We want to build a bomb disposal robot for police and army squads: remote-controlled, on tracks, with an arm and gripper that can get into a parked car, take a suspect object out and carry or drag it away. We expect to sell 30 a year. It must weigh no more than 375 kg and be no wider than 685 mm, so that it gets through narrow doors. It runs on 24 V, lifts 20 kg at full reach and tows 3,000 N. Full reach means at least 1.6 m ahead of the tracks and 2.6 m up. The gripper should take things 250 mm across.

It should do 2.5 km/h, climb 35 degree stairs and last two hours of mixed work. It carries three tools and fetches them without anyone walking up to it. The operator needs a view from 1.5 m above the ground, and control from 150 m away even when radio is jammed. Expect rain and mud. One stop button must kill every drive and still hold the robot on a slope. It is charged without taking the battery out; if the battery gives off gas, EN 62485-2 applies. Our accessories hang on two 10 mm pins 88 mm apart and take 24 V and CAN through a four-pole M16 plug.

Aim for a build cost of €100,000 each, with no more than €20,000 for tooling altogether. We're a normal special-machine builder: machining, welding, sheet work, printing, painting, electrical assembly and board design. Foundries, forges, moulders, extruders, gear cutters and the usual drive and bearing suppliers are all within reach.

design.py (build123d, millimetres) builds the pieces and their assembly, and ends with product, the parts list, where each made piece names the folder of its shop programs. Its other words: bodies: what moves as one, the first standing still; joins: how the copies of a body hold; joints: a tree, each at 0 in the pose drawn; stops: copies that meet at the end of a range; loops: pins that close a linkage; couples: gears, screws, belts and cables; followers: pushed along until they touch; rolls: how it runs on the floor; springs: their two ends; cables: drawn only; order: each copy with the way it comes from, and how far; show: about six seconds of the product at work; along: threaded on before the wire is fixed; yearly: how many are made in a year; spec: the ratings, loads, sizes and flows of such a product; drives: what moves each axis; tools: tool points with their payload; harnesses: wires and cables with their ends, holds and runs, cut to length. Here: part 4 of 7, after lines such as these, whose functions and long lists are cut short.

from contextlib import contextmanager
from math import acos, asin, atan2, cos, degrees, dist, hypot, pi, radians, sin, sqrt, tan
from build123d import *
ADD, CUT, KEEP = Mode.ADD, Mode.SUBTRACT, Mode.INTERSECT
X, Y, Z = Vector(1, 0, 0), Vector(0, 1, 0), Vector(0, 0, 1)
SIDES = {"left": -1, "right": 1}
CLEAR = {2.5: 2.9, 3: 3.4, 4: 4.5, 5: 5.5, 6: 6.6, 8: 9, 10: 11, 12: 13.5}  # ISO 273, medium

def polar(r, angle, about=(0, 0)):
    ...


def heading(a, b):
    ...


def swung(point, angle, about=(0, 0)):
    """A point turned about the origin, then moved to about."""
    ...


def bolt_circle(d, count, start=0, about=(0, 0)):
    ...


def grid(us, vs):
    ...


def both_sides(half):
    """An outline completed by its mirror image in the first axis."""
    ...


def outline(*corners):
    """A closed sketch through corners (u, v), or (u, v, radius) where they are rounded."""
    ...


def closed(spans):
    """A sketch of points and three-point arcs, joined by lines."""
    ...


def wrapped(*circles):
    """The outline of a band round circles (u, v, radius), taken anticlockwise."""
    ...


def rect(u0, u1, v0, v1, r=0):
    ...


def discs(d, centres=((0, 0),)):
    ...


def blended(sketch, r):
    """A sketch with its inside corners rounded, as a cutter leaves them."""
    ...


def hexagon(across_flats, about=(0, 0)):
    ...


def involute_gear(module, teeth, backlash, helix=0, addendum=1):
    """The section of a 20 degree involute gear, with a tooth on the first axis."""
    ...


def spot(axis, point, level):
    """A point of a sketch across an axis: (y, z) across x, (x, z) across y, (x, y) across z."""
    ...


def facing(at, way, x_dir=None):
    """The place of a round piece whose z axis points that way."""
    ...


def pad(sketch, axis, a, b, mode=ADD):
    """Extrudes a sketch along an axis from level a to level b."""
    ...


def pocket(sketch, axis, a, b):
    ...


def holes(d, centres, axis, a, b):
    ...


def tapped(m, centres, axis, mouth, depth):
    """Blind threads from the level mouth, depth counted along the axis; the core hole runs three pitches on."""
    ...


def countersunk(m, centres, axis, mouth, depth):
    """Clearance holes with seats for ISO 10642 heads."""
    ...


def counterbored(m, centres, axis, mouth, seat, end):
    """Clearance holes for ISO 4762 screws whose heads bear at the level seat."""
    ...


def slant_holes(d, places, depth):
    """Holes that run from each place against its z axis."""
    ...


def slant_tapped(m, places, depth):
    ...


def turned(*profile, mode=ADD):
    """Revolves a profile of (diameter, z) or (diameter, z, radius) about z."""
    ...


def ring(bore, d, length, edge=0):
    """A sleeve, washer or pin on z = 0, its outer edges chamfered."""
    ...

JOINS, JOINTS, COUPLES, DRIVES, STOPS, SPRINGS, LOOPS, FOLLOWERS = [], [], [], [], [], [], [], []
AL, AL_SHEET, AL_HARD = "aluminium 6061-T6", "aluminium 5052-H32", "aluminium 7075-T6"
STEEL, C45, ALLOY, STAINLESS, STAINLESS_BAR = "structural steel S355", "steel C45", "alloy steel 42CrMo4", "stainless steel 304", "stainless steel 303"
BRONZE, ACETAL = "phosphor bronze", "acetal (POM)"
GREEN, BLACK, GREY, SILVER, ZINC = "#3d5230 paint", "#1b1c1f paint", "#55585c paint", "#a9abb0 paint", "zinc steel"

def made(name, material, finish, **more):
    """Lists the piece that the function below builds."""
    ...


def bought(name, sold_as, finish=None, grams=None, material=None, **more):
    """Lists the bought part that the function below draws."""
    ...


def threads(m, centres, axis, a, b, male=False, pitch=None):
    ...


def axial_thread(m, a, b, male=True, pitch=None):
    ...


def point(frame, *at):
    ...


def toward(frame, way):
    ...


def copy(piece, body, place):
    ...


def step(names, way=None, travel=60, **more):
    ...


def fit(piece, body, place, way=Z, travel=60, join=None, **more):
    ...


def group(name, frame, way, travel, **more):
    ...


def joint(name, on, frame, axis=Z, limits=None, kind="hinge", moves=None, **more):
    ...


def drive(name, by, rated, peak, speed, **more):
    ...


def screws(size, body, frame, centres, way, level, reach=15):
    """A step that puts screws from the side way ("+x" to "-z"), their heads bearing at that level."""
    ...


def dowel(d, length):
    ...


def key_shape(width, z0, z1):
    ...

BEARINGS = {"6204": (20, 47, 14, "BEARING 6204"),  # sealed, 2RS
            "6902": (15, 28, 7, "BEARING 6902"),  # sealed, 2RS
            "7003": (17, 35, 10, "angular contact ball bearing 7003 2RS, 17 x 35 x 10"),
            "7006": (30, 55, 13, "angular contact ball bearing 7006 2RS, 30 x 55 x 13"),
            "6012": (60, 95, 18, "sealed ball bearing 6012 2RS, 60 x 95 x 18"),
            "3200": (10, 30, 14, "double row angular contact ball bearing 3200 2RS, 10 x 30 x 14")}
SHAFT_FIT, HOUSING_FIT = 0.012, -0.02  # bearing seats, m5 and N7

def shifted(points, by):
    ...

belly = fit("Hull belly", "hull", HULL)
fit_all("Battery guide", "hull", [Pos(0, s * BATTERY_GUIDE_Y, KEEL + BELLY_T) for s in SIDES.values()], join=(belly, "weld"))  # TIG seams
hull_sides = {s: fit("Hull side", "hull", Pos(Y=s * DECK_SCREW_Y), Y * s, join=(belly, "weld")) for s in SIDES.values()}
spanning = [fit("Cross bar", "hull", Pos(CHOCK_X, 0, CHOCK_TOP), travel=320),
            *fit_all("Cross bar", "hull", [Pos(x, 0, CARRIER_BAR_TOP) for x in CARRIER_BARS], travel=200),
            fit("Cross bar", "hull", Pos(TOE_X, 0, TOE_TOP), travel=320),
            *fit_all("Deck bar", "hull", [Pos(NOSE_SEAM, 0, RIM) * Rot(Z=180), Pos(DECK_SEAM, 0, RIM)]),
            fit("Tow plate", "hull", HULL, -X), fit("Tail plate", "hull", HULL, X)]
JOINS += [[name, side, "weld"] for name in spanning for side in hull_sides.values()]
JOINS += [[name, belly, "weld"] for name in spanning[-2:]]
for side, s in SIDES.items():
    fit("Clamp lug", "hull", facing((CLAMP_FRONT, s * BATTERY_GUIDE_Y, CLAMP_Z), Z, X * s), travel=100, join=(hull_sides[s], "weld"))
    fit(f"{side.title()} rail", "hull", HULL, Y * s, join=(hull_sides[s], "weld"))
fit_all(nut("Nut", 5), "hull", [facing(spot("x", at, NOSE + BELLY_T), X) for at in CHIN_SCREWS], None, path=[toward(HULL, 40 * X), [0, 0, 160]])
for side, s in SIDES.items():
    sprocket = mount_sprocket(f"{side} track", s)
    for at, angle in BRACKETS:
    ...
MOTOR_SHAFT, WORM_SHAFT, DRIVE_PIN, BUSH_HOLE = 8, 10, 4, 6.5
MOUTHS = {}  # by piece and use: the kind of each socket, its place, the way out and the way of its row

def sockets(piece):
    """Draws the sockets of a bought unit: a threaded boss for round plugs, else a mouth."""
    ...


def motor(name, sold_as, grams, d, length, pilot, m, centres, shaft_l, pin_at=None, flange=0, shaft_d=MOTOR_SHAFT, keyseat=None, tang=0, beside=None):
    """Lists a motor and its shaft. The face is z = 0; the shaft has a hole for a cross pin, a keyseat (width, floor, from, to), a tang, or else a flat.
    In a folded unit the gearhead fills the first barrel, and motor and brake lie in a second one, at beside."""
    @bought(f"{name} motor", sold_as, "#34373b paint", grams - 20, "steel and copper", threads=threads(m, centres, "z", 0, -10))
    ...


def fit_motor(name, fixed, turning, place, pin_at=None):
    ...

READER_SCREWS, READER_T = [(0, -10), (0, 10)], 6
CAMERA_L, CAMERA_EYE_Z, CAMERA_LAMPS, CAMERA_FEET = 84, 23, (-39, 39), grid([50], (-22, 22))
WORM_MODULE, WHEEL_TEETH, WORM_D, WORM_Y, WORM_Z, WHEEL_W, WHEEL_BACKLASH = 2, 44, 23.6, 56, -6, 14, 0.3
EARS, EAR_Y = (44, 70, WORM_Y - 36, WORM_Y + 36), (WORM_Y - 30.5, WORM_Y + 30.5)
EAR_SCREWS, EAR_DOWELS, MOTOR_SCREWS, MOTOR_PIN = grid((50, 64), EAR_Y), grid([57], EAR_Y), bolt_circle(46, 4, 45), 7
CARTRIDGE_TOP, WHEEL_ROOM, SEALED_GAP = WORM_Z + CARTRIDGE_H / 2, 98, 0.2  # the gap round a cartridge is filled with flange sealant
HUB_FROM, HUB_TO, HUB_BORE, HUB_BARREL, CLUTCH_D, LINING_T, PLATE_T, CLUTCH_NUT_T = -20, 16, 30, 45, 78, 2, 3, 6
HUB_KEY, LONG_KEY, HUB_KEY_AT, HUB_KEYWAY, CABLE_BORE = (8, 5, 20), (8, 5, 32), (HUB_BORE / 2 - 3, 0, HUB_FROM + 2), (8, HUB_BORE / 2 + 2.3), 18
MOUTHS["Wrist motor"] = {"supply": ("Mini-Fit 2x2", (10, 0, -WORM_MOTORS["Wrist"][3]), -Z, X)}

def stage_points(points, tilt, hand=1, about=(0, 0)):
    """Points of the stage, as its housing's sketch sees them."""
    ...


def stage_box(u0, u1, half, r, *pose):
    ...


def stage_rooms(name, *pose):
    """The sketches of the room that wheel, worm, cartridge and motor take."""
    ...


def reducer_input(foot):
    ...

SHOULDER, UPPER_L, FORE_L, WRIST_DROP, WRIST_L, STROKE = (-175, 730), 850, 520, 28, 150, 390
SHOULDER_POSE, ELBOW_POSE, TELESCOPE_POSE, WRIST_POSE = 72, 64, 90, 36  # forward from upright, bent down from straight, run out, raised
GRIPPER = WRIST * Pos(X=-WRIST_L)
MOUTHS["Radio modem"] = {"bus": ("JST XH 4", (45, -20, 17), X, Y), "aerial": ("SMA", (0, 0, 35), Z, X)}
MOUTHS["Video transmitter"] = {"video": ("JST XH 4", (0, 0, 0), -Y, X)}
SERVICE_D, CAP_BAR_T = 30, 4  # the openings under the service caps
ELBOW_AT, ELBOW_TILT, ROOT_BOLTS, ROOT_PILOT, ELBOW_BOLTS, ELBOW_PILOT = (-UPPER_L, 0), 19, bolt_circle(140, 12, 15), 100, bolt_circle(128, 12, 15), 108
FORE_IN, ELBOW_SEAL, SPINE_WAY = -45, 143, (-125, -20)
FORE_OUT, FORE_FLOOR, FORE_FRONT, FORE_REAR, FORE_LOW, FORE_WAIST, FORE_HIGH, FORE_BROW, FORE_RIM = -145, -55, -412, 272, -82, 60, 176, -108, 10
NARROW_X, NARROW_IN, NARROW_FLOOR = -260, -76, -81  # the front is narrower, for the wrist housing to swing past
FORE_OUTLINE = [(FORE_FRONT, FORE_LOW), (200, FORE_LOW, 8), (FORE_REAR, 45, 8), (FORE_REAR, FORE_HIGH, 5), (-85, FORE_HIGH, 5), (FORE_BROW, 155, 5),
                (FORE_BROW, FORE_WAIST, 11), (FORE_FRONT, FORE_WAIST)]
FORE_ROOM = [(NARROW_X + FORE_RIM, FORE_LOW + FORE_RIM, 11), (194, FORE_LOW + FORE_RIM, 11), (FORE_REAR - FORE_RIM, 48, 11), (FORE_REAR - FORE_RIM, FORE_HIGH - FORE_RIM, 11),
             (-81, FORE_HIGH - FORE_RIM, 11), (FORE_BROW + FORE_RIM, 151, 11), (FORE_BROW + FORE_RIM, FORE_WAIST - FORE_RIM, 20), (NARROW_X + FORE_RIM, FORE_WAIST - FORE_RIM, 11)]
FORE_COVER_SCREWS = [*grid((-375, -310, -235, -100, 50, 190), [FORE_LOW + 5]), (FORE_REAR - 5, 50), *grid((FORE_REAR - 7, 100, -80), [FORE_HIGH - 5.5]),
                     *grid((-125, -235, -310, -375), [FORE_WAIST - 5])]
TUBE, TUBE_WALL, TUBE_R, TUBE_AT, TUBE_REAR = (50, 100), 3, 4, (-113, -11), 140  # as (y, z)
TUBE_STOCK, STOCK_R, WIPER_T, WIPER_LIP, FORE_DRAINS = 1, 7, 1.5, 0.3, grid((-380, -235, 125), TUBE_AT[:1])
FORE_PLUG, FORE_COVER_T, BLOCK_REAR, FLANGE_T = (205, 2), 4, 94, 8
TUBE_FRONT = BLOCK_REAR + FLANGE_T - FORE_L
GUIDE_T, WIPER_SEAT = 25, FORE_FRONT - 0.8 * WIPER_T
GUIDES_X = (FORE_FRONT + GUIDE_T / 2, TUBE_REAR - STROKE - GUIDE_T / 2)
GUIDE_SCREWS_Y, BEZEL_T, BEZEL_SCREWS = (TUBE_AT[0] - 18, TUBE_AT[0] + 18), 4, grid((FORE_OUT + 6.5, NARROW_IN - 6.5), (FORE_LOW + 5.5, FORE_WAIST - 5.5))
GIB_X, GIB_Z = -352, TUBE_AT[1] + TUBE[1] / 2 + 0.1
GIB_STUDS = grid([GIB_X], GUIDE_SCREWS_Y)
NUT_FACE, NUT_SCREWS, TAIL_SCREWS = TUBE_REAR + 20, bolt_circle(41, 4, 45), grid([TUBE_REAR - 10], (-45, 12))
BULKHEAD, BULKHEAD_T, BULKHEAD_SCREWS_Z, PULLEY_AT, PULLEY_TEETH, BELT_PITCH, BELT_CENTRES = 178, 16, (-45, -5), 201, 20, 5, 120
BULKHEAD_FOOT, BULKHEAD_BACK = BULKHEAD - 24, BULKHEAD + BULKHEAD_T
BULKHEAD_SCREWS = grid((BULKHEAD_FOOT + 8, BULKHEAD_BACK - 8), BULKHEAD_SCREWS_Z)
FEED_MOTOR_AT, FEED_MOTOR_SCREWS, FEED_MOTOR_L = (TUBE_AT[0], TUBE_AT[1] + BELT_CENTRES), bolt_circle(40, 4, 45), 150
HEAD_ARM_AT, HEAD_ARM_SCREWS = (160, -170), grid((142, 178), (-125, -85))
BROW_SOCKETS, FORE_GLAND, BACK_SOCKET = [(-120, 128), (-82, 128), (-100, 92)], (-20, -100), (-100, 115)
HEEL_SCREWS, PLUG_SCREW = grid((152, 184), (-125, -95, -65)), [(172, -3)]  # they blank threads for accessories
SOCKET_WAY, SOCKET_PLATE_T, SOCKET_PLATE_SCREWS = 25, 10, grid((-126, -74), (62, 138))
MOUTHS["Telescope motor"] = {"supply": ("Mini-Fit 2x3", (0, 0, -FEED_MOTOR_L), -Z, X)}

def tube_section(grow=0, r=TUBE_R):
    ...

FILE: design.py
@made("Forearm housing", AL, BLACK)
def make_forearm_housing():
    with BuildPart() as housing:
        pad(outline(*FORE_OUTLINE), "y", FORE_IN, FORE_OUT)
        pocket(rect(FORE_FRONT, NARROW_X, FORE_LOW, FORE_WAIST), "y", FORE_IN, NARROW_IN)
        pocket(outline(*FORE_ROOM), "y", FORE_FLOOR, FORE_OUT)
        pocket(rect(FORE_FRONT, NARROW_X + 40, FORE_LOW + FORE_RIM, FORE_WAIST - FORE_RIM), "y", NARROW_FLOOR, FORE_OUT)
        holes(ELBOW_PILOT + 0.05, [(0, 0)], "y", FORE_IN, FORE_FLOOR)
        holes(CLEAR[8], ELBOW_BOLTS, "y", FORE_IN, FORE_FLOOR)
        tapped(5, FORE_COVER_SCREWS, "y", FORE_OUT, 11)
        countersunk(6, BULKHEAD_SCREWS, "y", FORE_IN, -FORE_RIM)
        for z0, z1 in ((FORE_LOW, FORE_LOW + FORE_RIM), (FORE_WAIST - FORE_RIM, FORE_WAIST)):
            holes(CLEAR[5], grid(GUIDES_X, GUIDE_SCREWS_Y), "z", z0, z1)
        holes(3, FORE_DRAINS, "z", FORE_LOW, FORE_LOW + FORE_RIM)
        holes(5, HEEL_SCREWS, "z", FORE_LOW, FORE_LOW + FORE_RIM)
        holes(6, HEAD_ARM_SCREWS, "z", FORE_HIGH - FORE_RIM, FORE_HIGH)
        holes(12, [FORE_GLAND], "z", FORE_HIGH - FORE_RIM, FORE_HIGH)
        holes(16, BROW_SOCKETS, "x", FORE_BROW, FORE_BROW + FORE_RIM)
        holes(SOCKET_WAY, [BACK_SOCKET], "x", FORE_REAR - FORE_RIM, FORE_REAR)
        holes(4, SOCKET_PLATE_SCREWS, "x", FORE_REAR - FORE_RIM, FORE_REAR)
        holes(6, GIB_STUDS, "z", FORE_WAIST - FORE_RIM, FORE_WAIST)
        tapped(4, BEZEL_SCREWS, "x", FORE_FRONT, 10)
    return housing.part


@made("Forearm cover", AL_SHEET, BLACK)
def make_forearm_cover():
    with BuildPart() as cover:
        pad(outline(*FORE_OUTLINE) - discs(CLEAR[5], FORE_COVER_SCREWS) - discs(SERVICE_D, [FORE_PLUG]) - discs(5, PLUG_SCREW), "y", FORE_OUT, FORE_OUT - FORE_COVER_T)
        countersunk(5, POST_FEET, "y", FORE_OUT, -FORE_COVER_T)
    return cover.part


@made("Socket plate", AL, "aluminium")
def make_socket_plate():
    with BuildPart() as plate:
        pad(rect(-134, -66, 54, 146, 4) - discs(16, [BACK_SOCKET]), "x", FORE_REAR, FORE_REAR + SOCKET_PLATE_T)
        countersunk(4, SOCKET_PLATE_SCREWS, "x", FORE_REAR + SOCKET_PLATE_T, -SOCKET_PLATE_T)
    return plate.part


@made("Slider gib", ACETAL, "white plastic")
def make_slider_gib():  # two studs set it on the tube and take up the guides' play
    with BuildPart() as gib:
        pad(rect(GIB_X - 30, GIB_X + 30, TUBE_AT[0] - 26, TUBE_AT[0] + 26, 3), "z", GIB_Z, GIB_Z + 10)
        holes(6.2, GIB_STUDS, "z", GIB_Z + 6, GIB_Z + 10)
    return gib.part


@made("Slider bezel", ACETAL, "#77797c plastic")
def make_slider_bezel():
    """It scrapes coarse dirt off the tube, and holds the wiper against the front guide."""
    with BuildPart() as bezel:
        pad(rect(FORE_OUT, NARROW_IN, FORE_LOW, FORE_WAIST, 2) - tube_section(0.4), "x", FORE_FRONT - BEZEL_T, FORE_FRONT)
        pocket(tube_section(4), "x", WIPER_SEAT, FORE_FRONT)
        countersunk(4, BEZEL_SCREWS, "x", FORE_FRONT - BEZEL_T, BEZEL_T)
    return bezel.part


@made("Slider wiper", "rubber NBR", "black rubber")
def make_slider_wiper():
    with BuildPart() as wiper:
        pad(tube_section(3.5) - tube_section(-WIPER_LIP), "x", FORE_FRONT - WIPER_T, FORE_FRONT)
    return wiper.part


@made("Slider guide", ACETAL, "white plastic")
def make_slider_guide():
    low, high = FORE_LOW + FORE_RIM, FORE_WAIST - FORE_RIM
    with BuildPart() as guide:
        pad(rect(FORE_OUT, NARROW_FLOOR, low, high, 2) - tube_section(0.25), "x", -GUIDE_T / 2, GUIDE_T / 2)
        holes(5, grid([0], GUIDE_SCREWS_Y), "z", low, high)
    return guide.part


@made("Slider tube", AL, "#6f7275 anodised aluminium")
def make_slider_tube():
    """Its four faces are milled true, which takes out the extrusion's scatter, bow and twist."""
    with BuildPart() as tube:
        pad((tube_section(TUBE_STOCK, STOCK_R) & tube_section(0, 0)) - tube_section(-TUBE_WALL, STOCK_R), "x", TUBE_FRONT, TUBE_REAR)
        for s in SIDES.values():
            countersunk(4, TAIL_SCREWS, "y", TUBE_AT[0] + s * TUBE[0] / 2, -s * TUBE_WALL)
    return tube.part


FLANGE_SCREWS = [(-88, 76), (-108, 76), (-92, -42), (-128, -42)]
BLOCK_FRONT, BLOCK_LOW, BLOCK_HIGH, BLOCK_IN, BLOCK_OUT = -62, -51, 85, -78, -142


@made("Slider flange", AL, "#6f7275 anodised aluminium")
def make_slider_flange():
    with BuildPart() as flange:
        pad(rect(BLOCK_OUT - 2, BLOCK_IN, BLOCK_LOW, BLOCK_HIGH, 2) - rect(TUBE_AT[0] - 22, TUBE_AT[0] + 22, -30, 60, 1), "x", BLOCK_REAR, BLOCK_REAR + FLANGE_T)
        countersunk(6, FLANGE_SCREWS, "x", BLOCK_REAR + FLANGE_T, -FLANGE_T)
    return flange.part


CABLE_LUG = (-86, -69, 14, 21)  # the rolling loop is tied to it


@made("Slider tail", AL, "aluminium")
def make_slider_tail():
    """Its spigot has 0.5 a side in the raw bore, and is bedded in epoxy before the screws are tightened."""
    with BuildPart() as tail:
        pad(tube_section(-TUBE_WALL - 0.5, STOCK_R), "x", TUBE_REAR - 20, TUBE_REAR)
        pad(outline((-142, -65, 3), (-85, -65, 3), (-85, 2, 6.5), (CABLE_LUG[1], CABLE_LUG[2]), (CABLE_LUG[1], CABLE_LUG[3]), (-85, CABLE_LUG[3]), (-85, 43), (-142, 43, 3)), "x", TUBE_REAR, NUT_FACE)
        pad(rect(*CABLE_LUG), "x", TUBE_REAR, NUT_FACE + 28)
        pocket(rect(-110, -80, CABLE_LUG[3], 60, 6.5), "x", TUBE_REAR - 20, NUT_FACE)
        holes(30, [TUBE_AT], "x", TUBE_REAR - 20, NUT_FACE)
        tapped(4, shifted(NUT_SCREWS, TUBE_AT), "x", NUT_FACE, -14)
        for s in SIDES.values():
            tapped(4, TAIL_SCREWS, "y", TUBE_AT[0] + s * (TUBE[0] / 2 - TUBE_WALL), -s * 11)
    return tail.part


FEED_D, FEED_LEAD = 20, 4  # Tr 20 x 4
FEED_FRONT, FEED_REAR = TUBE_REAR - 22 - STROKE, BULKHEAD - 4


@made("Lead nut", BRONZE, "bronze", threads=axial_thread(FEED_D, -30, 6, False, FEED_LEAD))
def make_lead_nut():
    """It floats 0.75 each way on its four sleeves, so that the guides carry the tube and the screw only pushes."""
    with BuildPart() as lead_nut:
        turned((FEED_D, -30), (27, -30), (28, -29.5), (28, 0), (50, 0), (50, 6), (FEED_D, 6))
        for at in NUT_SCREWS:
            pocket(Rot(Z=heading((0, 0), at)) * rect(hypot(*at) - 3.75, 35, -3.75, 3.75, 3.75), "z", 0, 6)
    return lead_nut.part


@made("Nut sleeve", STAINLESS_BAR, "stainless steel")
def make_nut_sleeve():
    with BuildPart() as sleeve:
        turned((4.2, 0), (6, 0), (6, 6.1), (13, 6.1), (13, 8), (4.2, 8))
    return sleeve.part


@bought("Lead screw", "rolled trapezoidal spindle Tr 20 x 4, 492 long, with a machined bearing end", "steel", material=C45,
        threads=axial_thread(FEED_D, FEED_FRONT, FEED_REAR, pitch=FEED_LEAD) + axial_thread(10, BULKHEAD_BACK, PULLEY_AT, pitch=0.75))
def make_lead_screw():
    with BuildPart() as spindle:
        turned((0, FEED_FRONT), (15, FEED_FRONT), (FEED_D, FEED_FRONT + 2.5), (FEED_D, FEED_REAR - 2.5), (15, FEED_REAR), (15, BULKHEAD + 2), (10, BULKHEAD + 2),
               (10, PULLEY_AT), (MOTOR_SHAFT, PULLEY_AT), (MOTOR_SHAFT, PULLEY_AT + 18.5), (MOTOR_SHAFT - 1, PULLEY_AT + 19), (0, PULLEY_AT + 19))
        pocket(rect(MOTOR_SHAFT / 2 - 1, 5, -5, 5), "z", PULLEY_AT + 10, PULLEY_AT + 19)
    return spindle.part


@made("Forearm bulkhead", AL, "aluminium")
def make_forearm_bulkhead():
    x0, x1 = BULKHEAD, BULKHEAD_BACK
    with BuildPart() as wall:
        pad(outline((-143, -58, 3), (FORE_FLOOR, -58), (FORE_FLOOR, 10), (-100, 10, 7), (-100, 55, 7), (-87, 85, 7), (-87, 138, 8), (-143, 138, 8)), "x", x0, x1)
        pad(rect(FORE_FLOOR - 18, FORE_FLOOR, -58, 10), "x", BULKHEAD_FOOT, x0)
        holes(25, [TUBE_AT], "x", x0, x1)
        holes(30 + HOUSING_FIT, [TUBE_AT], "x", x0 + 2, x1)  # bearing 3200
        holes(28, [FEED_MOTOR_AT], "x", x0, x1)
        counterbored(4, shifted(FEED_MOTOR_SCREWS, FEED_MOTOR_AT), "x", x1, x1 - 5, x0)
        holes(4, shifted(NUT_SCREWS, TUBE_AT), "x", x0, x1)
        tapped(6, BULKHEAD_SCREWS, "y", FORE_FLOOR, -12)
    return wall.part


@made("Bearing retainer", STAINLESS, "stainless steel")
def make_bearing_retainer():
    with BuildPart() as retainer:
        pad(rect(-20.5, 20.5, -20.5, 20.5, 5) - discs(25) - discs(CLEAR[4], NUT_SCREWS), "z", BULKHEAD_BACK, BULKHEAD_BACK + 3)
    return retainer.part


PULLEY_R = PULLEY_TEETH * BELT_PITCH / (2 * pi) - 0.57


@bought("Pulley", "timing pulley GT3 5MGT, 20 teeth, 9 mm belt, one flange, bore 8", "aluminium", material="aluminium", threads=threads(4, [(0, 15.5)], "x", 4, 11))
def make_pulley():
    with BuildPart() as pulley:
        turned((MOTOR_SHAFT, 0), (35, 0), (35, 1), (2 * PULLEY_R, 1), (2 * PULLEY_R, 12), (22, 12), (22, 19), (MOTOR_SHAFT, 19))
        holes(3.4, bolt_circle(2 * PULLEY_R - 1, PULLEY_TEETH), "z", 1, 12)
        holes(4, [(0, 15.5)], "x", 0, 11)
    return pulley.part


@bought("Belt", "timing belt GT3 340-5MGT-9", "black rubber", 14, "rubber")
def make_belt():
    with BuildPart() as belt:
        pad(wrapped((0, 0, PULLEY_R + 1.7), (0, BELT_CENTRES, PULLEY_R + 1.7)) - wrapped((0, 0, PULLEY_R), (0, BELT_CENTRES, PULLEY_R)), "z", 2, 11)
    return belt.part


# The accessory mount, in a frame on the cover with z outward
MOUNT = facing((0, FORE_OUT - FORE_COVER_T, 0), -Y)
MOUNT_POSTS, POST_L, POST_SCREWS = grid((-210, -50), [-22]), 24, bolt_circle(23, 3, 90)
POST_FEET = [at for post in MOUNT_POSTS for at in shifted(POST_SCREWS, post)]
MOUNT_T, MOUNT_EAR, MOUNT_LOW, MOUNT_TOP = 15, 17, 4, 46
TOOL_PINS, TOOL_PIN_D, WING_SCREW_L = grid((-174, -86), [24]), 10, 40


@made("Mount post", AL, BLACK)
def make_mount_post():
    with BuildPart() as post:
        add(ring(8, 2 * MOUNT_EAR, POST_L, 0.5))
        tapped(5, POST_SCREWS, "z", 0, 14)
    return post.part

@made("Mount plate", AL, SILVER)
def make_mount_plate():
    """An accessory's two pins go into its reamed holes, and a wing screw locks each."""
    (x0, z), (x1, _) = MOUNT_POSTS
    foot, (a, b, c, d) = z - MOUNT_EAR, [x + s * MOUNT_EAR for x in (x0, x1) for s in SIDES.values()]
    with BuildPart() as plate:
        pad(outline((a, foot, 8), (b, foot, 8), (b, MOUNT_LOW, 5), (c, MOUNT_LOW, 5), (c, foot, 8), (d, foot, 8), (d, MOUNT_TOP, 6), (a, MOUNT_TOP, 6)), "z", POST_L, POST_L + MOUNT_T)
        countersunk(8, MOUNT_POSTS, "z", POST_L + MOUNT_T, -MOUNT_T)
        holes(TOOL_PIN_D, TOOL_PINS, "z", POST_L, POST_L + MOUNT_T)
        holes(6, [(x, POST_L + MOUNT_T / 2) for x, _ in TOOL_PINS], "y", MOUNT_TOP, TOOL_PINS[0][1])
    return plate.part


@bought("Wing screw", "stainless wing screw M6 x 40, wings 40 across", "stainless steel", material="stainless steel", threads=axial_thread(6, 0, -WING_SCREW_L))
def make_wing_screw():
    with BuildPart() as thumb:
        turned((0, -WING_SCREW_L), (5, -WING_SCREW_L), (6, 0.5 - WING_SCREW_L), (6, 0), (13, 0), (11, 16), (0, 16))
        pad(outline((-5, 8), (5, 8), (20, 14, 3), (20, 22, 3), (-20, 22, 3), (-20, 14, 3)), "y", -2.5, 2.5)
    return thumb.part


@bought("Star knob", "star knob 28 with an M6 x 18 stud", "#b3281f plastic", 16, "PA6", threads=axial_thread(6, 0, -18))
def make_star_knob():
    with BuildPart() as knob:
        turned((0, -18), (6, -18), (6, 0), (13, 0), (13, 9), (28, 13), (28, 21, 3), (0, 21))
        holes(9, bolt_circle(32, 6), "z", 9, 21)
    return knob.part


@bought("Capped socket", "circular panel socket M16 x 1.5, 4 poles with solder cups, 7 A, IP67, with its screw cap", "nickel", 38, "brass", threads=axial_thread(16, 0, -10, pitch=1.5))
def make_capped_socket():  # 24 V and CAN for an accessory
    with BuildPart() as socket:
        turned((0, -10), (16, -10), (16, 0), (27, 0), (27, 3), (20, 3), (20, 8), (25, 8), (25, 20), (22, 22), (6, 22), (6, 25), (0, 25))
    return socket.part


# ---------------------------------------------------------------- wrist

WRIST_TILT, LID_T, BOSS_Y, DUCT_Y = 16, 5, -158, -182
WRIST_LEDGE = TUBE_AT[0] + WORM_Z
WRIST_STAGE = facing((0, WRIST_LEDGE, 0), -Y) * Rot(Z=-WRIST_TILT)
HUB_SEAT_Y = WRIST_LEDGE - HUB_FROM
LID_SCREWS = [(-53, 76), (20, 79), (-53, 25), polar(56, 215), polar(56, 285), (66, -41)]
DUCT_R, DUCT_END, DUCT_SCREWS, GREASE_PLUG = 26, (70, -9), grid((18, 85), (-19, 19)), (-116, 28)
WRIST_READER = facing((-32.5, BLOCK_OUT, 0), Y)
# A wall of the block and a rib of the lid, between the cartridge's screws, shut the grease room off from the slider. The reader's lead crosses the wall in a groove filled with sealant
CABLE_ROOM, EAR_HALF, LID_RIB_W, LID_RIB_H, LEAD_DAB, LEAD_GROOVE = (64, 110, -30), EARS[3] - WORM_Y, 3, WRIST_LEDGE - CARTRIDGE_TOP - SEALED_GAP - BLOCK_OUT, (5, -41), 4.5
HOUSING, HOUSING_BEVEL, HOUSING_SEAM, HOUSING_END, ROLL_BEARING_W = 130, 32, 40, 180, 15
HOUSING_FRONT = ROLL_BEARING_W - WRIST_L
# The wrist's reducer, along the stage's z: its case lies in the block, its output on a flat of the housing
PITCH_CASE_D, PITCH_CORE_D, PITCH_FLAT, PITCH_BACK = 112, 72, 60, -31
PITCH_FACE, PITCH_TUBE = WRIST_LEDGE + PITCH_FLAT, WRIST_LEDGE - BLOCK_OUT - 0.5
PITCH_SCREWS, PITCH_CASE_SCREWS = bolt_circle(54, 6), [polar(42, angle) for angle in range(90, 361, 30)]
ROLL_OUTER_SCREWS = [polar(49, angle) for angle in (50, 90, 130, 230, 270, 310)]
TOOL_FLANGE = bolt_circle(63, 4, 45)
ROLL_TEETH, ROLL_PINION_TEETH, ROLL_BACKLASH, ROLL_GEAR_FROM, ROLL_GEAR_TO = 56, 20, 0.08, 14, 30  # module 1
ROLL_SHAFT, PINION_KEY, PINION_KEY_AT, PINION_KEYWAY, PINION_END = 10, (3, 3, 22), (3.2, 0, ROLL_GEAR_FROM + 2), (3, 6.4), HOUSING_SEAM + 7.5
BRIDGE_FROM, BRIDGE_T, BRIDGE_SCREWS = ROLL_GEAR_FROM - 6.5, 6, [polar(40, angle) for angle in (-118, -62)]
ROLL_MOTOR_AT, ROLL_MOTOR_L, SMALL_MOTOR_SCREWS = (0, -(ROLL_TEETH + ROLL_PINION_TEETH) / 2), 110, bolt_circle(32, 4, 45)
ROLL_MOTOR_FOLD = polar(43.5, -35)  # gearhead 70 and clutch 22 long, beside them motor 64 and brake 26, under a transfer case of 18 with the encoder
PARTITION_D, PARTITION_T, PARTITION_SCREWS, PARTITION_WAY, SLIP_RING_SCREWS = 121.8, 10, bolt_circle(111, 4, 45), (-40, 0), bolt_circle(35, 2, 35)
PARTITION_DOWELS, SLIP_RING_TURN = bolt_circle(111, 2, 115), heading((0, 0), SLIP_RING_SCREWS[0])
# The spindle's tail runs in a bearing beside the gear; its outer ring floats endwise in the partition
ROLL_TAIL_D, ROLL_TAIL_SEAT = BEARINGS["6902"][0] + SHAFT_FIT, BEARINGS["6902"][1] + 0.03
ROLL_TAIL_SHOULDER, ROLL_TAIL_END = 18.5, HOUSING_SEAM + BEARINGS["6902"][2]
CAP_SCREWS = [facing(spot("x", polar(HOUSING / 2, a), HOUSING_SEAM + PARTITION_T / 2 + 0.5), spot("x", polar(1, a), 0)) for a in (0, 90, 270)]
MOUTHS["Roll motor"] = {"supply": ("Micro-Fit 2x4", (-21, 0, -68), -X, Z)}
motor("Roll", "folded (parallel) DC planetary gear motor 24 V 90 W, 108:1, 28 rpm, 19 N m, with slip clutch, spring brake and multi-turn absolute encoder", 1300, 42, ROLL_MOTOR_L, 22, 3, SMALL_MOTOR_SCREWS, 42,
      beside=ROLL_MOTOR_FOLD, shaft_d=ROLL_SHAFT, keyseat=(PINION_KEY[0], PINION_KEY_AT[0], *[HOUSING_SEAM + PARTITION_T - PINION_KEY_AT[2] - along for along in (PINION_KEY[2], 0)]))
ALONG = facing((0, 0, 0), X)  # for round pieces on the roll axis


def block_outline():
    """Square above the pitch axis, and round below it."""
    square_part = outline((BLOCK_FRONT, 0), (0, BLOCK_LOW), (BLOCK_REAR, BLOCK_LOW), (BLOCK_REAR, BLOCK_HIGH), (BLOCK_FRONT, BLOCK_HIGH, 6))
    with BuildSketch(mode=Mode.PRIVATE) as sketch:
        add(square_part + discs(-2 * BLOCK_FRONT))
        fillet([v for v in sketch.vertices() if abs(v.Y - BLOCK_LOW) < 0.01 and v.X < BLOCK_REAR - 1], 15)
    return sketch.sketch


@made("Wrist block", AL, BLACK)
def make_wrist_block():
    wheel, worm, cartridge, motor_room = stage_rooms("Wrist", WRIST_TILT)
    with BuildPart() as block:
        pad(block_outline(), "y", BLOCK_IN, BLOCK_OUT)
        pocket(wheel + worm + rect(*CABLE_ROOM, 0, 7), "y", HUB_SEAT_Y, BLOCK_OUT)
        pocket(cartridge + motor_room, "y", HUB_SEAT_Y + 8, BLOCK_OUT)
        pocket(stage_box(EARS[0] - 5, EARS[1] + 30, EAR_HALF + SEALED_GAP, 5.5, WRIST_TILT) + rect(20, 80, 12, 30, 7) + rect(*CABLE_ROOM, 20, 7), "y", WRIST_LEDGE, BLOCK_OUT)
        pocket(wrapped((*DUCT_END, LEAD_GROOVE / 2), (*LEAD_DAB, LEAD_GROOVE / 2)), "y", BLOCK_OUT + LEAD_GROOVE, BLOCK_OUT)
        holes(40, [(0, 0)], "y", BLOCK_IN, BLOCK_OUT)
        holes(PITCH_CASE_D, [(0, 0)], "y", BLOCK_IN, WRIST_LEDGE - PITCH_BACK)
        countersunk(5, stage_points(PITCH_CASE_SCREWS, WRIST_TILT), "y", HUB_SEAT_Y, HUB_FROM - PITCH_BACK)
        holes(4, stage_points(EAR_DOWELS, WRIST_TILT), "y", WRIST_LEDGE, WRIST_LEDGE + 11)
        tapped(6, stage_points(EAR_SCREWS, WRIST_TILT), "y", WRIST_LEDGE, 12)
        tapped(5, LID_SCREWS, "y", BLOCK_OUT, 9)
        tapped(6, FLANGE_SCREWS, "x", BLOCK_REAR, -15)
        holes(16, [GREASE_PLUG], "x", BLOCK_FRONT, -25)  # M16 x 1.5
    return block.part


@bought("Grease plug", "screw plug DIN 908 M16 x 1.5 with a captive seal", "blackened steel", material="steel", threads=axial_thread(16, 0, -12, pitch=1.5))
def make_grease_plug():
    with BuildPart() as stopper:
        turned((0, -12), (16, -12), (16, 0), (21, 0), (21, 2.5), (20, 3), (0, 3))
        pocket(hexagon(8), "z", -4.5, 3)
    return stopper.part


def duct_outline(inset=0):
    r, rear = DUCT_R - inset, BLOCK_REAR - inset
    return outline((-r, -r, r), (rear, -r, 10 - inset), (rear, r, 10 - inset), (-r, r, r))


@made("Wrist lid", AL, BLACK)
def make_wrist_lid():
    rib = EAR_DOWELS[0][0]
    with BuildPart() as lid:
        pad(block_outline(), "y", BLOCK_OUT, BLOCK_OUT - LID_T)
        for d, level in ((100, BOSS_Y + 5), (80, BOSS_Y)):
            pad(blended(discs(d) + duct_outline(), 7), "y", BLOCK_OUT, level)
        pad(stage_box(rib - LID_RIB_W / 2, rib + LID_RIB_W / 2, EAR_HALF, 0.5, WRIST_TILT), "y", BLOCK_OUT, BLOCK_OUT + LID_RIB_H)
        holes(40, [(0, 0)], "y", BLOCK_OUT, BOSS_Y)
        holes(20, [DUCT_END], "y", BLOCK_OUT, BOSS_Y)
        holes(CLEAR[5], LID_SCREWS, "y", BLOCK_OUT, BOSS_Y)
        holes(4, DUCT_SCREWS, "y", BLOCK_OUT, BOSS_Y)
        slant_tapped(3, [WRIST_READER * Pos(*at) for at in READER_SCREWS], 6)
    return lid.part


@made("Wrist duct", "PA12", BLACK)
def make_wrist_duct():
    with BuildPart() as duct:
        pad(duct_outline(), "y", BOSS_Y, DUCT_Y)
        fillet(duct.faces().sort_by(Axis.Y)[0].edges(), 2.5)
        pocket(duct_outline(4) - discs(11, DUCT_SCREWS), "y", BOSS_Y, DUCT_Y + 2.5)
        holes(CLEAR[4], DUCT_SCREWS, "y", BOSS_Y, DUCT_Y)
    return duct.part


PITCH_REDUCER = "flat hollow cycloidal reducer 112, 25:1, 200 N m at 2.5 rpm, on crossed rollers"


@bought("Wrist reducer case", PITCH_REDUCER, BLACK, 850, "alloy steel", threads=threads(5, PITCH_CASE_SCREWS, "z", PITCH_BACK, PITCH_BACK - 11))
def make_wrist_reducer_case():
    with BuildPart() as case:
        turned((PITCH_CORE_D + 0.2, PITCH_BACK), (PITCH_CASE_D - 0.03, PITCH_BACK), (PITCH_CASE_D - 0.03, PITCH_FACE + 7), (PITCH_CASE_D - 2, PITCH_FACE + 6), (PITCH_CORE_D + 0.2, PITCH_FACE + 6),
               (PITCH_CORE_D + 0.2, PITCH_FACE + 8), (PITCH_CORE_D + 7.2, PITCH_FACE + 11.5), (PITCH_CORE_D + 0.2, PITCH_FACE + 15))
        holes(5, PITCH_CASE_SCREWS, "z", PITCH_BACK - 11, PITCH_BACK)
    return case.part


@bought("Wrist reducer output", PITCH_REDUCER, "steel", 620, "alloy steel")
def make_wrist_reducer_output():
    with BuildPart() as output:
        turned((12, PITCH_FACE - 3, 5), (24.97, PITCH_FACE - 3), (24.97, PITCH_FACE), (PITCH_CORE_D, PITCH_FACE), (PITCH_CORE_D, PITCH_FACE + 8), (PITCH_CORE_D + 7, PITCH_FACE + 11.5),
               (PITCH_CORE_D, PITCH_FACE + 15), (PITCH_CORE_D, PITCH_BACK - 1), (36.2, PITCH_BACK - 1), (36.2, PITCH_FACE + 5), (CABLE_BORE - 1, PITCH_FACE + 5),
               (CABLE_BORE - 1, 6), (29, HUB_TO), (29, PITCH_TUBE), (12, PITCH_TUBE, 8))  # with the centre tube for harness and encoder ring
        counterbored(8, PITCH_SCREWS, "z", PITCH_BACK, PITCH_FACE + 18, PITCH_FACE)
    return output.part


@bought("Wrist reducer input", PITCH_REDUCER, "steel", 230, "alloy steel")
def make_wrist_reducer_input():
    return reducer_input(PITCH_FACE + 5.5)


def housing_section():
    """Four flats and four bevels."""
    half = HOUSING / 2
    return outline(*[swung((half, s * (half - HOUSING_BEVEL), 8), angle) for angle in range(0, 360, 90) for s in SIDES.values()])


HOUSING_BORE = [(84, HOUSING_FRONT), (84, -20), (100, -20), (100, HOUSING_SEAM)]
HOUSING_NOSE = [(150, HOUSING_FRONT + 50), (112, HOUSING_FRONT)]


@made("Wrist housing", AL, GREY)
def make_wrist_housing():
    """Drawn along z; its x is the wrist's y."""
    with BuildPart() as housing:
        pad(housing_section(), "z", HOUSING_FRONT, HOUSING_SEAM)
        turned(*HOUSING_BORE, (150, HOUSING_SEAM), *HOUSING_NOSE, mode=KEEP)
        holes(25, [(0, 0)], "x", -HOUSING, 0)
        holes(PITCH_CORE_D + 8, [(0, 0)], "x", -HOUSING, -PITCH_FLAT)
        holes(8, [swung(at, WRIST_POSE - WRIST_TILT)[::-1] for at in PITCH_SCREWS], "x", -PITCH_FLAT, 0)
        holes(6, PARTITION_DOWELS, "z", HOUSING_SEAM - 8, HOUSING_SEAM)
        tapped(5, ROLL_OUTER_SCREWS, "z", HOUSING_FRONT, 12)
        tapped(4, PARTITION_SCREWS, "z", HOUSING_SEAM, -11)
    return housing.part


CAP_ROOM = [(0, HOUSING_SEAM), (122, HOUSING_SEAM), (122, HOUSING_END - 9), (112, HOUSING_END - 4), (0, HOUSING_END - 4)]


@made("Wrist cap", "PA12", GREY)
def make_wrist_cap():
    with BuildPart() as cap:
        pad(housing_section(), "z", HOUSING_SEAM, HOUSING_END)
        chamfer(cap.faces().sort_by(Axis.Z)[-1].edges(), 6)
        turned(*CAP_ROOM, mode=CUT)
        slant_holes(CLEAR[4], [ALONG.inverse() * place for place in CAP_SCREWS], 6)
    return cap.part


@made("Wrist partition", AL, "aluminium")
def make_wrist_partition():
    z0, z1 = HOUSING_SEAM, HOUSING_SEAM + PARTITION_T
    with BuildPart() as partition:
        pad(discs(PARTITION_D) - discs(22, [ROLL_MOTOR_AT]) - discs(16, [(0, 0), PARTITION_WAY]) - discs(3, SLIP_RING_SCREWS), "z", z0, z1)
        holes(ROLL_TAIL_SEAT, [(0, 0)], "z", z0, ROLL_TAIL_END + 0.5)
        holes(5, BRIDGE_SCREWS, "z", z0, z1)
        holes(6, PARTITION_DOWELS, "z", z0, z1)
        countersunk(4, PARTITION_SCREWS, "z", z1, -PARTITION_T)
        countersunk(3, shifted(SMALL_MOTOR_SCREWS, ROLL_MOTOR_AT), "z", z0, PARTITION_T)
        slant_tapped(4, [ALONG.inverse() * place * Pos(Z=-4) for place in CAP_SCREWS], 7.5)
    return partition.part


ROLL_BEARING = "sealed crossed roller bearing 50 x 110 x 15, bolted, made to order for the tool flange"


@bought("Roll bearing outer", ROLL_BEARING, "steel", 450, "bearing steel")
def make_roll_bearing_outer():
    with BuildPart() as outer:
        turned((80.4, 1), (109, 1), (110, 1.5), (110, ROLL_BEARING_W), (83.97, ROLL_BEARING_W), (83.97, ROLL_BEARING_W + 3),  # its spigot centres it in the housing
               (80.4, ROLL_BEARING_W + 3), (80.4, 10.5), (86.4, 7.5), (80.4, 4.5))
        counterbored(5, ROLL_OUTER_SCREWS, "z", 0, 6, ROLL_BEARING_W)
    return outer.part


@bought("Roll bearing inner", ROLL_BEARING, "steel", 340, "bearing steel")
def make_roll_bearing_inner():
    with BuildPart() as inner:
        turned((50, 0), (80, 0), (80, 4.5), (86, 7.5), (80, 10.5), (80, ROLL_BEARING_W), (50, ROLL_BEARING_W))
        holes(CLEAR[6], TOOL_FLANGE, "z", 0, ROLL_BEARING_W)
    return inner.part


ROLL_KEY, ROLL_KEY_AT, ROLL_KEYWAY, ROLL_JOURNAL, SPINDLE_FLOOR = (6, 6, 12), (8.5, 0, ROLL_GEAR_FROM + 2), (6, 14.8), 24, ROLL_GEAR_FROM - 5


@made("Roll spindle", AL_HARD, "aluminium")
def make_roll_spindle():
    with BuildPart() as spindle:
        turned((47, HOUSING_FRONT - 3), (49.95, HOUSING_FRONT - 3), (49.95, HOUSING_FRONT), (77, HOUSING_FRONT), (77, HOUSING_FRONT + 8), (52.5, HOUSING_FRONT + 8), (52.5, ROLL_GEAR_FROM - 1),
               (32, ROLL_GEAR_FROM - 1), (32, ROLL_GEAR_FROM), (ROLL_JOURNAL + 0.04, ROLL_GEAR_FROM), (ROLL_JOURNAL + 0.04, ROLL_GEAR_TO), (22.9, ROLL_GEAR_TO), (22.9, ROLL_GEAR_TO + 1.3),
               (ROLL_JOURNAL + 0.04, ROLL_GEAR_TO + 1.3), (ROLL_JOURNAL + 0.04, 35), (ROLL_JOURNAL - 1, 36), (ROLL_TAIL_SHOULDER, 36), (ROLL_TAIL_SHOULDER, HOUSING_SEAM),
               (ROLL_TAIL_D, HOUSING_SEAM), (ROLL_TAIL_D, ROLL_TAIL_END - 0.5), (ROLL_TAIL_D - 1, ROLL_TAIL_END), (12, ROLL_TAIL_END), (12, SPINDLE_FLOOR), (47, SPINDLE_FLOOR))
        holes(CLEAR[6], TOOL_FLANGE, "z", HOUSING_FRONT, HOUSING_FRONT + 8)
        pocket(key_shape(ROLL_KEY[0], ROLL_KEY_AT[2], ROLL_KEY_AT[2] + ROLL_KEY[2]), "x", ROLL_KEY_AT[0], 13)
    return spindle.part


@made("Roll gear", ALLOY, "steel")
def make_roll_gear():
    with BuildPart() as gear:
        pad(involute_gear(1, ROLL_TEETH, ROLL_BACKLASH) - discs(ROLL_JOURNAL) - rect(0, ROLL_KEYWAY[1], -ROLL_KEYWAY[0] / 2, ROLL_KEYWAY[0] / 2), "z", ROLL_GEAR_FROM, ROLL_GEAR_TO)
    return gear.part


@bought("Circlip", "circlip DIN 471 24 x 1.2", "blackened steel", material="spring steel", flexible=True)
def make_circlip():
    with BuildPart() as clip:
        pad(discs(29) - discs(22.9) - rect(-15, 0, -2, 2), "z", 0, 1.2)
    return clip.part


@made("Roll pinion", ALLOY, "steel")
def make_roll_pinion():
    with BuildPart() as pinion:
        pad(Rot(Z=180 / ROLL_PINION_TEETH) * involute_gear(1, ROLL_PINION_TEETH, ROLL_BACKLASH), "z", ROLL_GEAR_FROM, ROLL_GEAR_TO)
        pad(discs(17), "z", ROLL_GEAR_TO, PINION_END)
        pocket(discs(ROLL_SHAFT) + rect(0, PINION_KEYWAY[1], -PINION_KEYWAY[0] / 2, PINION_KEYWAY[0] / 2), "z", ROLL_GEAR_FROM, PINION_END)
        holes(4, [(0, ROLL_GEAR_TO + 5)], "x", 0, -9)
    return pinion.part


@made("Pinion bridge", BRONZE, "bronze")
def make_pinion_bridge():  # it carries the end of the motor's shaft
    with BuildPart() as bridge:
        pad(closed([[polar(49.5, angle) for angle in (-130, -90, -50)], [polar(29.6, angle) for angle in (-50, -90, -130)]]), "z", BRIDGE_FROM, HOUSING_SEAM)
        pocket(rect(-12, 12, -60, 0), "z", BRIDGE_FROM + BRIDGE_T, HOUSING_SEAM)
        holes(ROLL_SHAFT + 0.05, [ROLL_MOTOR_AT], "z", BRIDGE_FROM, HOUSING_SEAM)
        holes(CLEAR[5], BRIDGE_SCREWS, "z", BRIDGE_FROM, HOUSING_SEAM)
    return bridge.part


SLIP_RING = "capsule slip ring 22 mm, 2 x 5 A, 5 x 2 A and one 75 ohm video channel"
MOUTHS["Slip ring"] = {"supply": ("Micro-Fit 2x5", (0, 0, 30), Z, Y)}


@bought("Slip ring", SLIP_RING, "black plastic", 35, "PA6")
def make_slip_ring():
    with BuildPart() as case:
        turned((12.2, 0), (22, 0), (22, 30), (0, 30), (0, 15), (12.2, 15))
        pad(Rot(Z=SLIP_RING_TURN) * rect(-22, 22, -7, 7, 5) - discs(20) - discs(CLEAR[3], SLIP_RING_SCREWS), "z", 0, 3)
        sockets("Slip ring")
    return case.part


@bought("Slip ring rotor", SLIP_RING, "black plastic", 10, "PA6")
def make_slip_ring_rotor():
    with BuildPart() as rotor:
        turned((0, -22), (9, -22), (9, -2), (12.1, -2), (12.1, 15), (0, 15))
    return rotor.part


@bought("Rotor sleeve", "silicone hose 9 x 12 x 8", "black rubber", material="silicone")
def make_rotor_sleeve():  # it turns the rotor and takes up the run-out
    return ring(8.8, 12.2, 8, 0.5)


# ---------------------------------------------------------------- gripper, drawn for its right half as (x, y)

FINGER_L, INNER_PIVOT, OUTER_PIVOT, PIVOT_PIN, JAW_FACE, OPENING = 180, (-39, 57), (-17, 96), 8, 35, 300
PALM_T, PALM_HALF, CHEEK_IN, CHEEK_OUT, TONGUE, LINK_PLATE, JAW_HALF, JAW_PAD_T, FACING_T = 16, 38, 13.5, 28.5, 8, 5, 14, 3, 3
CROSS_PIN_Y, LEVER_ANGLE, GRIP_D, GRIP_LEAD, GRIP_TANG = 22, -4, 10, 2, 6  # Tr 10 x 2
JAW_SWING = [degrees(asin((JAW_FACE + half - INNER_PIVOT[1]) / FINGER_L)) for half in (0.1, OPENING / 2)]
GRIP_MOTOR_L = 140  # three-stage gearhead 58, motor 64, encoder 18
NOSE_BLOCK, NOSE_BLOCK_SCREWS, PAD_SCREWS = (-130, -110), grid([-120], (-13, 13)), grid((-35, -80), [0])
GRIPPER_CAMERA, PALM_WAY, CROSSHEAD_HALF = Pos(-88, 0, CHEEK_OUT), (0, 22.5), 11
motor("Grip", "DC planetary gear motor 24 V 90 W, 53:1, 65 rpm, 10 N m, with multi-turn absolute encoder", 900, 40, GRIP_MOTOR_L, 22, 3, SMALL_MOTOR_SCREWS, 7.5, shaft_d=14, tang=GRIP_TANG)


def crosshead_x(swing):
    return INNER_PIVOT[0] - (INNER_PIVOT[1] - CROSS_PIN_Y) * tan(radians(LEVER_ANGLE + swing))


JAWS_SHUT, JAWS_OPEN = (round(crosshead_x(0) - crosshead_x(swing), 2) for swing in JAW_SWING)


@made("Palm", AL_HARD, GREY)
def make_palm():
    with BuildPart() as palm:
        pad(rect(-PALM_HALF, PALM_HALF, -CHEEK_OUT, CHEEK_OUT, 3) - discs(CLEAR[6], TOOL_FLANGE) - discs(14.2) - discs(BUSH_HOLE, [PALM_WAY]), "x", -PALM_T, 0)
        holes(22, [(0, 0)], "x", -11, 0)
        countersunk(3, SMALL_MOTOR_SCREWS, "x", -PALM_T, PALM_T)
    return palm.part


@made("Gripper cheek", AL_HARD, GREY)
def make_gripper_cheek():
    with BuildPart() as cheek:
        pad(outline(*both_sides([(-30, 5, 4.5), (-PALM_T, 5), (-PALM_T, PALM_HALF + 4, 4.5), (-4, PALM_HALF + 14, 5), (-4, 112, 11), (-116, 62, 12), (NOSE_BLOCK[0], 24, 5)])), "z", CHEEK_IN, CHEEK_OUT)
        holes(PIVOT_PIN, both_sides([INNER_PIVOT, OUTER_PIVOT]), "z", CHEEK_IN, CHEEK_OUT)
        holes(4, shifted(CAMERA_FEET, tuple(GRIPPER_CAMERA.position)), "z", CHEEK_IN, CHEEK_OUT)
        countersunk(5, NOSE_BLOCK_SCREWS, "z", CHEEK_OUT, CHEEK_IN - CHEEK_OUT)
        tapped(6, TOOL_FLANGE[:2], "x", -PALM_T, -13)
    return cheek.part


@made("Gripper nose", BRONZE, "bronze")
def make_gripper_nose():
    """Its tongue stops the crosshead when the jaws are wide open."""
    stop = round(crosshead_x(JAW_SWING[1]) - CROSSHEAD_HALF, 1)
    with BuildPart() as block:
        pad(outline(*both_sides([(NOSE_BLOCK[0], 21, 3), (NOSE_BLOCK[1], 21, 3), (NOSE_BLOCK[1], 9, 6.5), (stop, 9, 1)])) - discs(5, NOSE_BLOCK_SCREWS), "z", -CHEEK_IN, CHEEK_IN)
        holes(7, [(0, 0)], "x", NOSE_BLOCK[0], stop)
        pocket(rect(stop - 12, stop + 12, -5.5, 5.5, 4.5), "z", -CHEEK_IN, CHEEK_IN)
    return block.part


@made("Grip screw", ALLOY, "steel", threads=axial_thread(GRIP_D, -22, -86, pitch=GRIP_LEAD))
def make_grip_screw():
    with BuildPart() as spindle:
        turned((0, -120), (6, -120), (6.95, -119.5), (6.95, -86), (GRIP_D, -84.5), (GRIP_D, -22), (7.4, -22), (7.4, -18), (14, -18), (14, -9.5), (21, -9.5), (21, -2.1), (0, -2.1))
        pocket(rect(-11, 11, -GRIP_TANG / 2 - 0.05, GRIP_TANG / 2 + 0.05), "z", -7.6, 0)
    return spindle.part


@bought("Thrust washer", "PTFE-lined thrust washer 14.5 x 21.8 x 1.5", "bronze", material="bronze")
def make_thrust_washer():
    return ring(14.5, 21.8, 1.5)


@made("Crosshead", BRONZE, "bronze", threads=threads(GRIP_D, [(0, 0)], "x", -CROSSHEAD_HALF, CROSSHEAD_HALF, pitch=GRIP_LEAD))
def make_crosshead():
    with BuildPart() as head:
        pad(rect(-CROSSHEAD_HALF, CROSSHEAD_HALF, -CROSS_PIN_Y - 9, CROSS_PIN_Y + 9, 7) - discs(PIVOT_PIN, grid([0], (-CROSS_PIN_Y, CROSS_PIN_Y))), "z", -TONGUE, TONGUE)
        holes(GRIP_D, [(0, 0)], "x", -CROSSHEAD_HALF, CROSSHEAD_HALF)
    return head.part


def finger_link():
    with BuildPart() as link:
        pad(wrapped((0, 0, 11), (-FINGER_L, 0, 11)), "z", -LINK_PLATE / 2, LINK_PLATE / 2)
        holes(PIVOT_PIN + 0.05, [(0, 0)], "z", -LINK_PLATE, LINK_PLATE)
        holes(PIVOT_PIN, [(-FINGER_L, 0)], "z", -LINK_PLATE, LINK_PLATE)
    return link.part


@made("Outer link", STEEL, "#77746c paint")
def make_outer_link():
    return finger_link()


@made("Inner link", "wear steel 450 HB", "#77746c paint")
def make_inner_link():
    lever = Rot(Z=-90 - LEVER_ANGLE)
    with BuildPart() as link:
        add(finger_link())
        pad(lever * outline((6, -11), (49, -10, 3), (49, 10, 3), (0, 11), (0, 6), (6, 6)), "z", -LINK_PLATE / 2, LINK_PLATE / 2)
        pocket(lever * rect(29.5, 60, -4.15, 4.15, 4.15), "z", -LINK_PLATE, LINK_PLATE)
    return link.part


JAW_OUTER_PIN = (OUTER_PIVOT[0] - INNER_PIVOT[0], OUTER_PIVOT[1] - INNER_PIVOT[1])
JAW_BACK, JAW_TIP, JAW_PIN, LINK_IN, PIN_WASHER_T = JAW_PAD_T + FACING_T - JAW_FACE, -152, 10, TONGUE + 0.2, 1.2


@made("Jaw pin", STAINLESS_BAR, "stainless steel")
def make_jaw_pin():
    """A screw and washer at each end clamp a link on its shoulder; the jaw turns between them."""
    tip = LINK_IN + LINK_PLATE - 0.3
    half = [(JAW_PIN - 0.05, LINK_IN), (PIVOT_PIN - 0.02, LINK_IN), (PIVOT_PIN - 0.02, tip - 0.3), (PIVOT_PIN - 0.6, tip), (5, tip)]
    with BuildPart() as pin:
        turned(*both_sides(half))
    return pin.part


@bought("Pin washer", "large washer ISO 7093, 5.3 x 15 x 1.2", "stainless steel", material="stainless steel")
def make_pin_washer():
    return ring(5.3, 15, PIN_WASHER_T)


@made("Jaw", AL_HARD, "#77746c paint")
def make_jaw():
    with BuildPart() as jaw:
        pad(outline((JAW_TIP, JAW_BACK), (-10, JAW_BACK), (13, -6, 10), (39, 43, 10), (20, 56, 10), (-22, 16, 8), (-42, 16, 3), (-50, 2, 7), (-92, 2, 3), (-104, -12, 7), (JAW_TIP, -18, 4)), "z", -JAW_HALF, JAW_HALF)
        for s in SIDES.values():
            pocket(rect(-17, 50, -40, 70), "z", s * TONGUE, s * JAW_HALF)
        holes(JAW_PIN, [(0, 0), JAW_OUTER_PIN], "z", -JAW_HALF, JAW_HALF)
        tapped(4, PAD_SCREWS, "y", JAW_BACK, 10)
    return jaw.part


@made("Jaw pad", STEEL, "blackened steel")
def make_jaw_pad():
    with BuildPart() as face:
        pad(rect(JAW_TIP, -12, -JAW_HALF, JAW_HALF, 2), "y", FACING_T - JAW_FACE, JAW_BACK)
        countersunk(4, PAD_SCREWS, "y", FACING_T - JAW_FACE, JAW_PAD_T)
    return face.part


@made("Jaw facing", "rubber NR", "black rubber")
def make_jaw_facing():
    """At a friction of 0.9 the jaws hold 1080 N."""
    with BuildPart() as rubber:
        pad(rect(JAW_TIP, -12, -JAW_HALF, JAW_HALF, 2) - discs(10, PAD_SCREWS), "y", -JAW_FACE, FACING_T - JAW_FACE)
    return rubber.part


def build_gripper():
    halves, link_z = {"right": (GRIPPER, 1), "left": (GRIPPER * Rot(X=180), -1)}, LINK_IN + LINK_PLATE / 2
    up, slide = toward(GRIPPER, Z), GRIPPER * Pos(X=crosshead_x(0))

    def stack(piece, body, place, *pressed_on):
        name = copy(piece, body, place)
        step([name], up)
        JOINS.extend([name, other, "press"] for other in pressed_on)
        return name

    cheek = stack("Gripper cheek", "wrist roll", halves["left"][0])
    pivots = [stack(dowel(PIVOT_PIN, 55), "wrist roll", GRIPPER * Pos(*at, -27.5), cheek) for at in both_sides([INNER_PIVOT, OUTER_PIVOT])]
    links = [(f"{side} {kind.lower()} link", f"{kind} link", half * Pos(*at), s) for side, (half, s) in halves.items() for kind, at in (("Inner", INNER_PIVOT), ("Outer", OUTER_PIVOT))]
    for body, piece, at, s in links:
        stack(piece, body, at * Pos(Z=-s * link_z))
        stack("Jaw pin", body, at * Pos(X=-FINGER_L))
    crosshead = stack("Crosshead", "jaws", slide)
    joint("jaws", "wrist roll", slide, -X, (JAWS_SHUT, JAWS_OPEN), "slide")
    for body, _, at, _ in links:
        joint(body, "wrist roll", at, -Z)
    for side, (half, s) in halves.items():
        stack(dowel(PIVOT_PIN, 26), "jaws", slide * Pos(0, s * CROSS_PIN_Y, -13), crosshead)
        knuckle = half * Pos(INNER_PIVOT[0] - FINGER_L, INNER_PIVOT[1])
        with group(f"{side} jaw", GRIPPER, Z, 50):
            fit("Jaw", f"{side} jaw", knuckle)
            fit("Jaw facing", f"{side} jaw", knuckle, -Y, join=(fit("Jaw pad", f"{side} jaw", knuckle, -Y), "glue"))
            screws("Sunk M4x12", f"{side} jaw", knuckle, PAD_SCREWS, "-y", FACING_T - JAW_FACE)
        joint(f"{side} jaw", f"{side} inner link", knuckle)
        LOOPS.append({"between": [f"{side} jaw", f"{side} outer link"], "at": point(knuckle, *JAW_OUTER_PIN), "axis": up})
        LOOPS.append({"between": [f"{side} inner link", "jaws"], "at": point(slide, 0, s * CROSS_PIN_Y), "axis": up, "type": "slot", "along": toward(half, polar(1, -90 - LEVER_ANGLE))})
    for body, piece, at, s in links:
        stack(piece, body, at * Pos(Z=s * link_z))
        for face in (at * facing((-FINGER_L, 0, way * (LINK_IN + LINK_PLATE)), Z * way) for way in SIDES.values()):
            fit("Pin washer", body, face)
            screws("Button M5x12", body, face, [(0, 0)], "+z", PIN_WASHER_T)
    STOPS.append({"joint": "jaws", "at": JAWS_OPEN, "between": [crosshead, stack("Gripper nose", "wrist roll", GRIPPER)]})
    stack("Gripper cheek", "wrist roll", GRIPPER, *pivots)
    for half, _ in halves.values():
        screws("Sunk M5x25", "wrist roll", half, NOSE_BLOCK_SCREWS, "+z", CHEEK_OUT)
    with group("grip drive", GRIPPER, X, 130):
        palm = fit("Palm", "wrist roll", GRIPPER)
        bush = fit("Cable bush", "wrist roll", GRIPPER * facing((-13, *PALM_WAY), X), join=(palm, "press"))
        fit("Thrust washer", "wrist roll", GRIPPER * ALONG * Pos(Z=-11))
        spindle = fit("Grip screw", "grip screw", GRIPPER * ALONG, Z, 130)
        unit = fit_motor("Grip", "wrist roll", "grip screw", GRIPPER * ALONG * Rot(X=180))
        screws("Sunk M3x25", "wrist roll", GRIPPER, SMALL_MOTOR_SCREWS, "-x", -PALM_T)
    joint("grip screw", "wrist roll", GRIPPER * Pos(X=-10), X)
    COUPLES.append({"follows": "grip screw", "drive": "jaws", "ratio": 360 / GRIP_LEAD, "between": [spindle, crosshead]})
    drive("jaws", unit, 6200, 8000, 2.2)  # 600 N at each jaw; screw and thrust washer then take 8.8 N m
    return bush
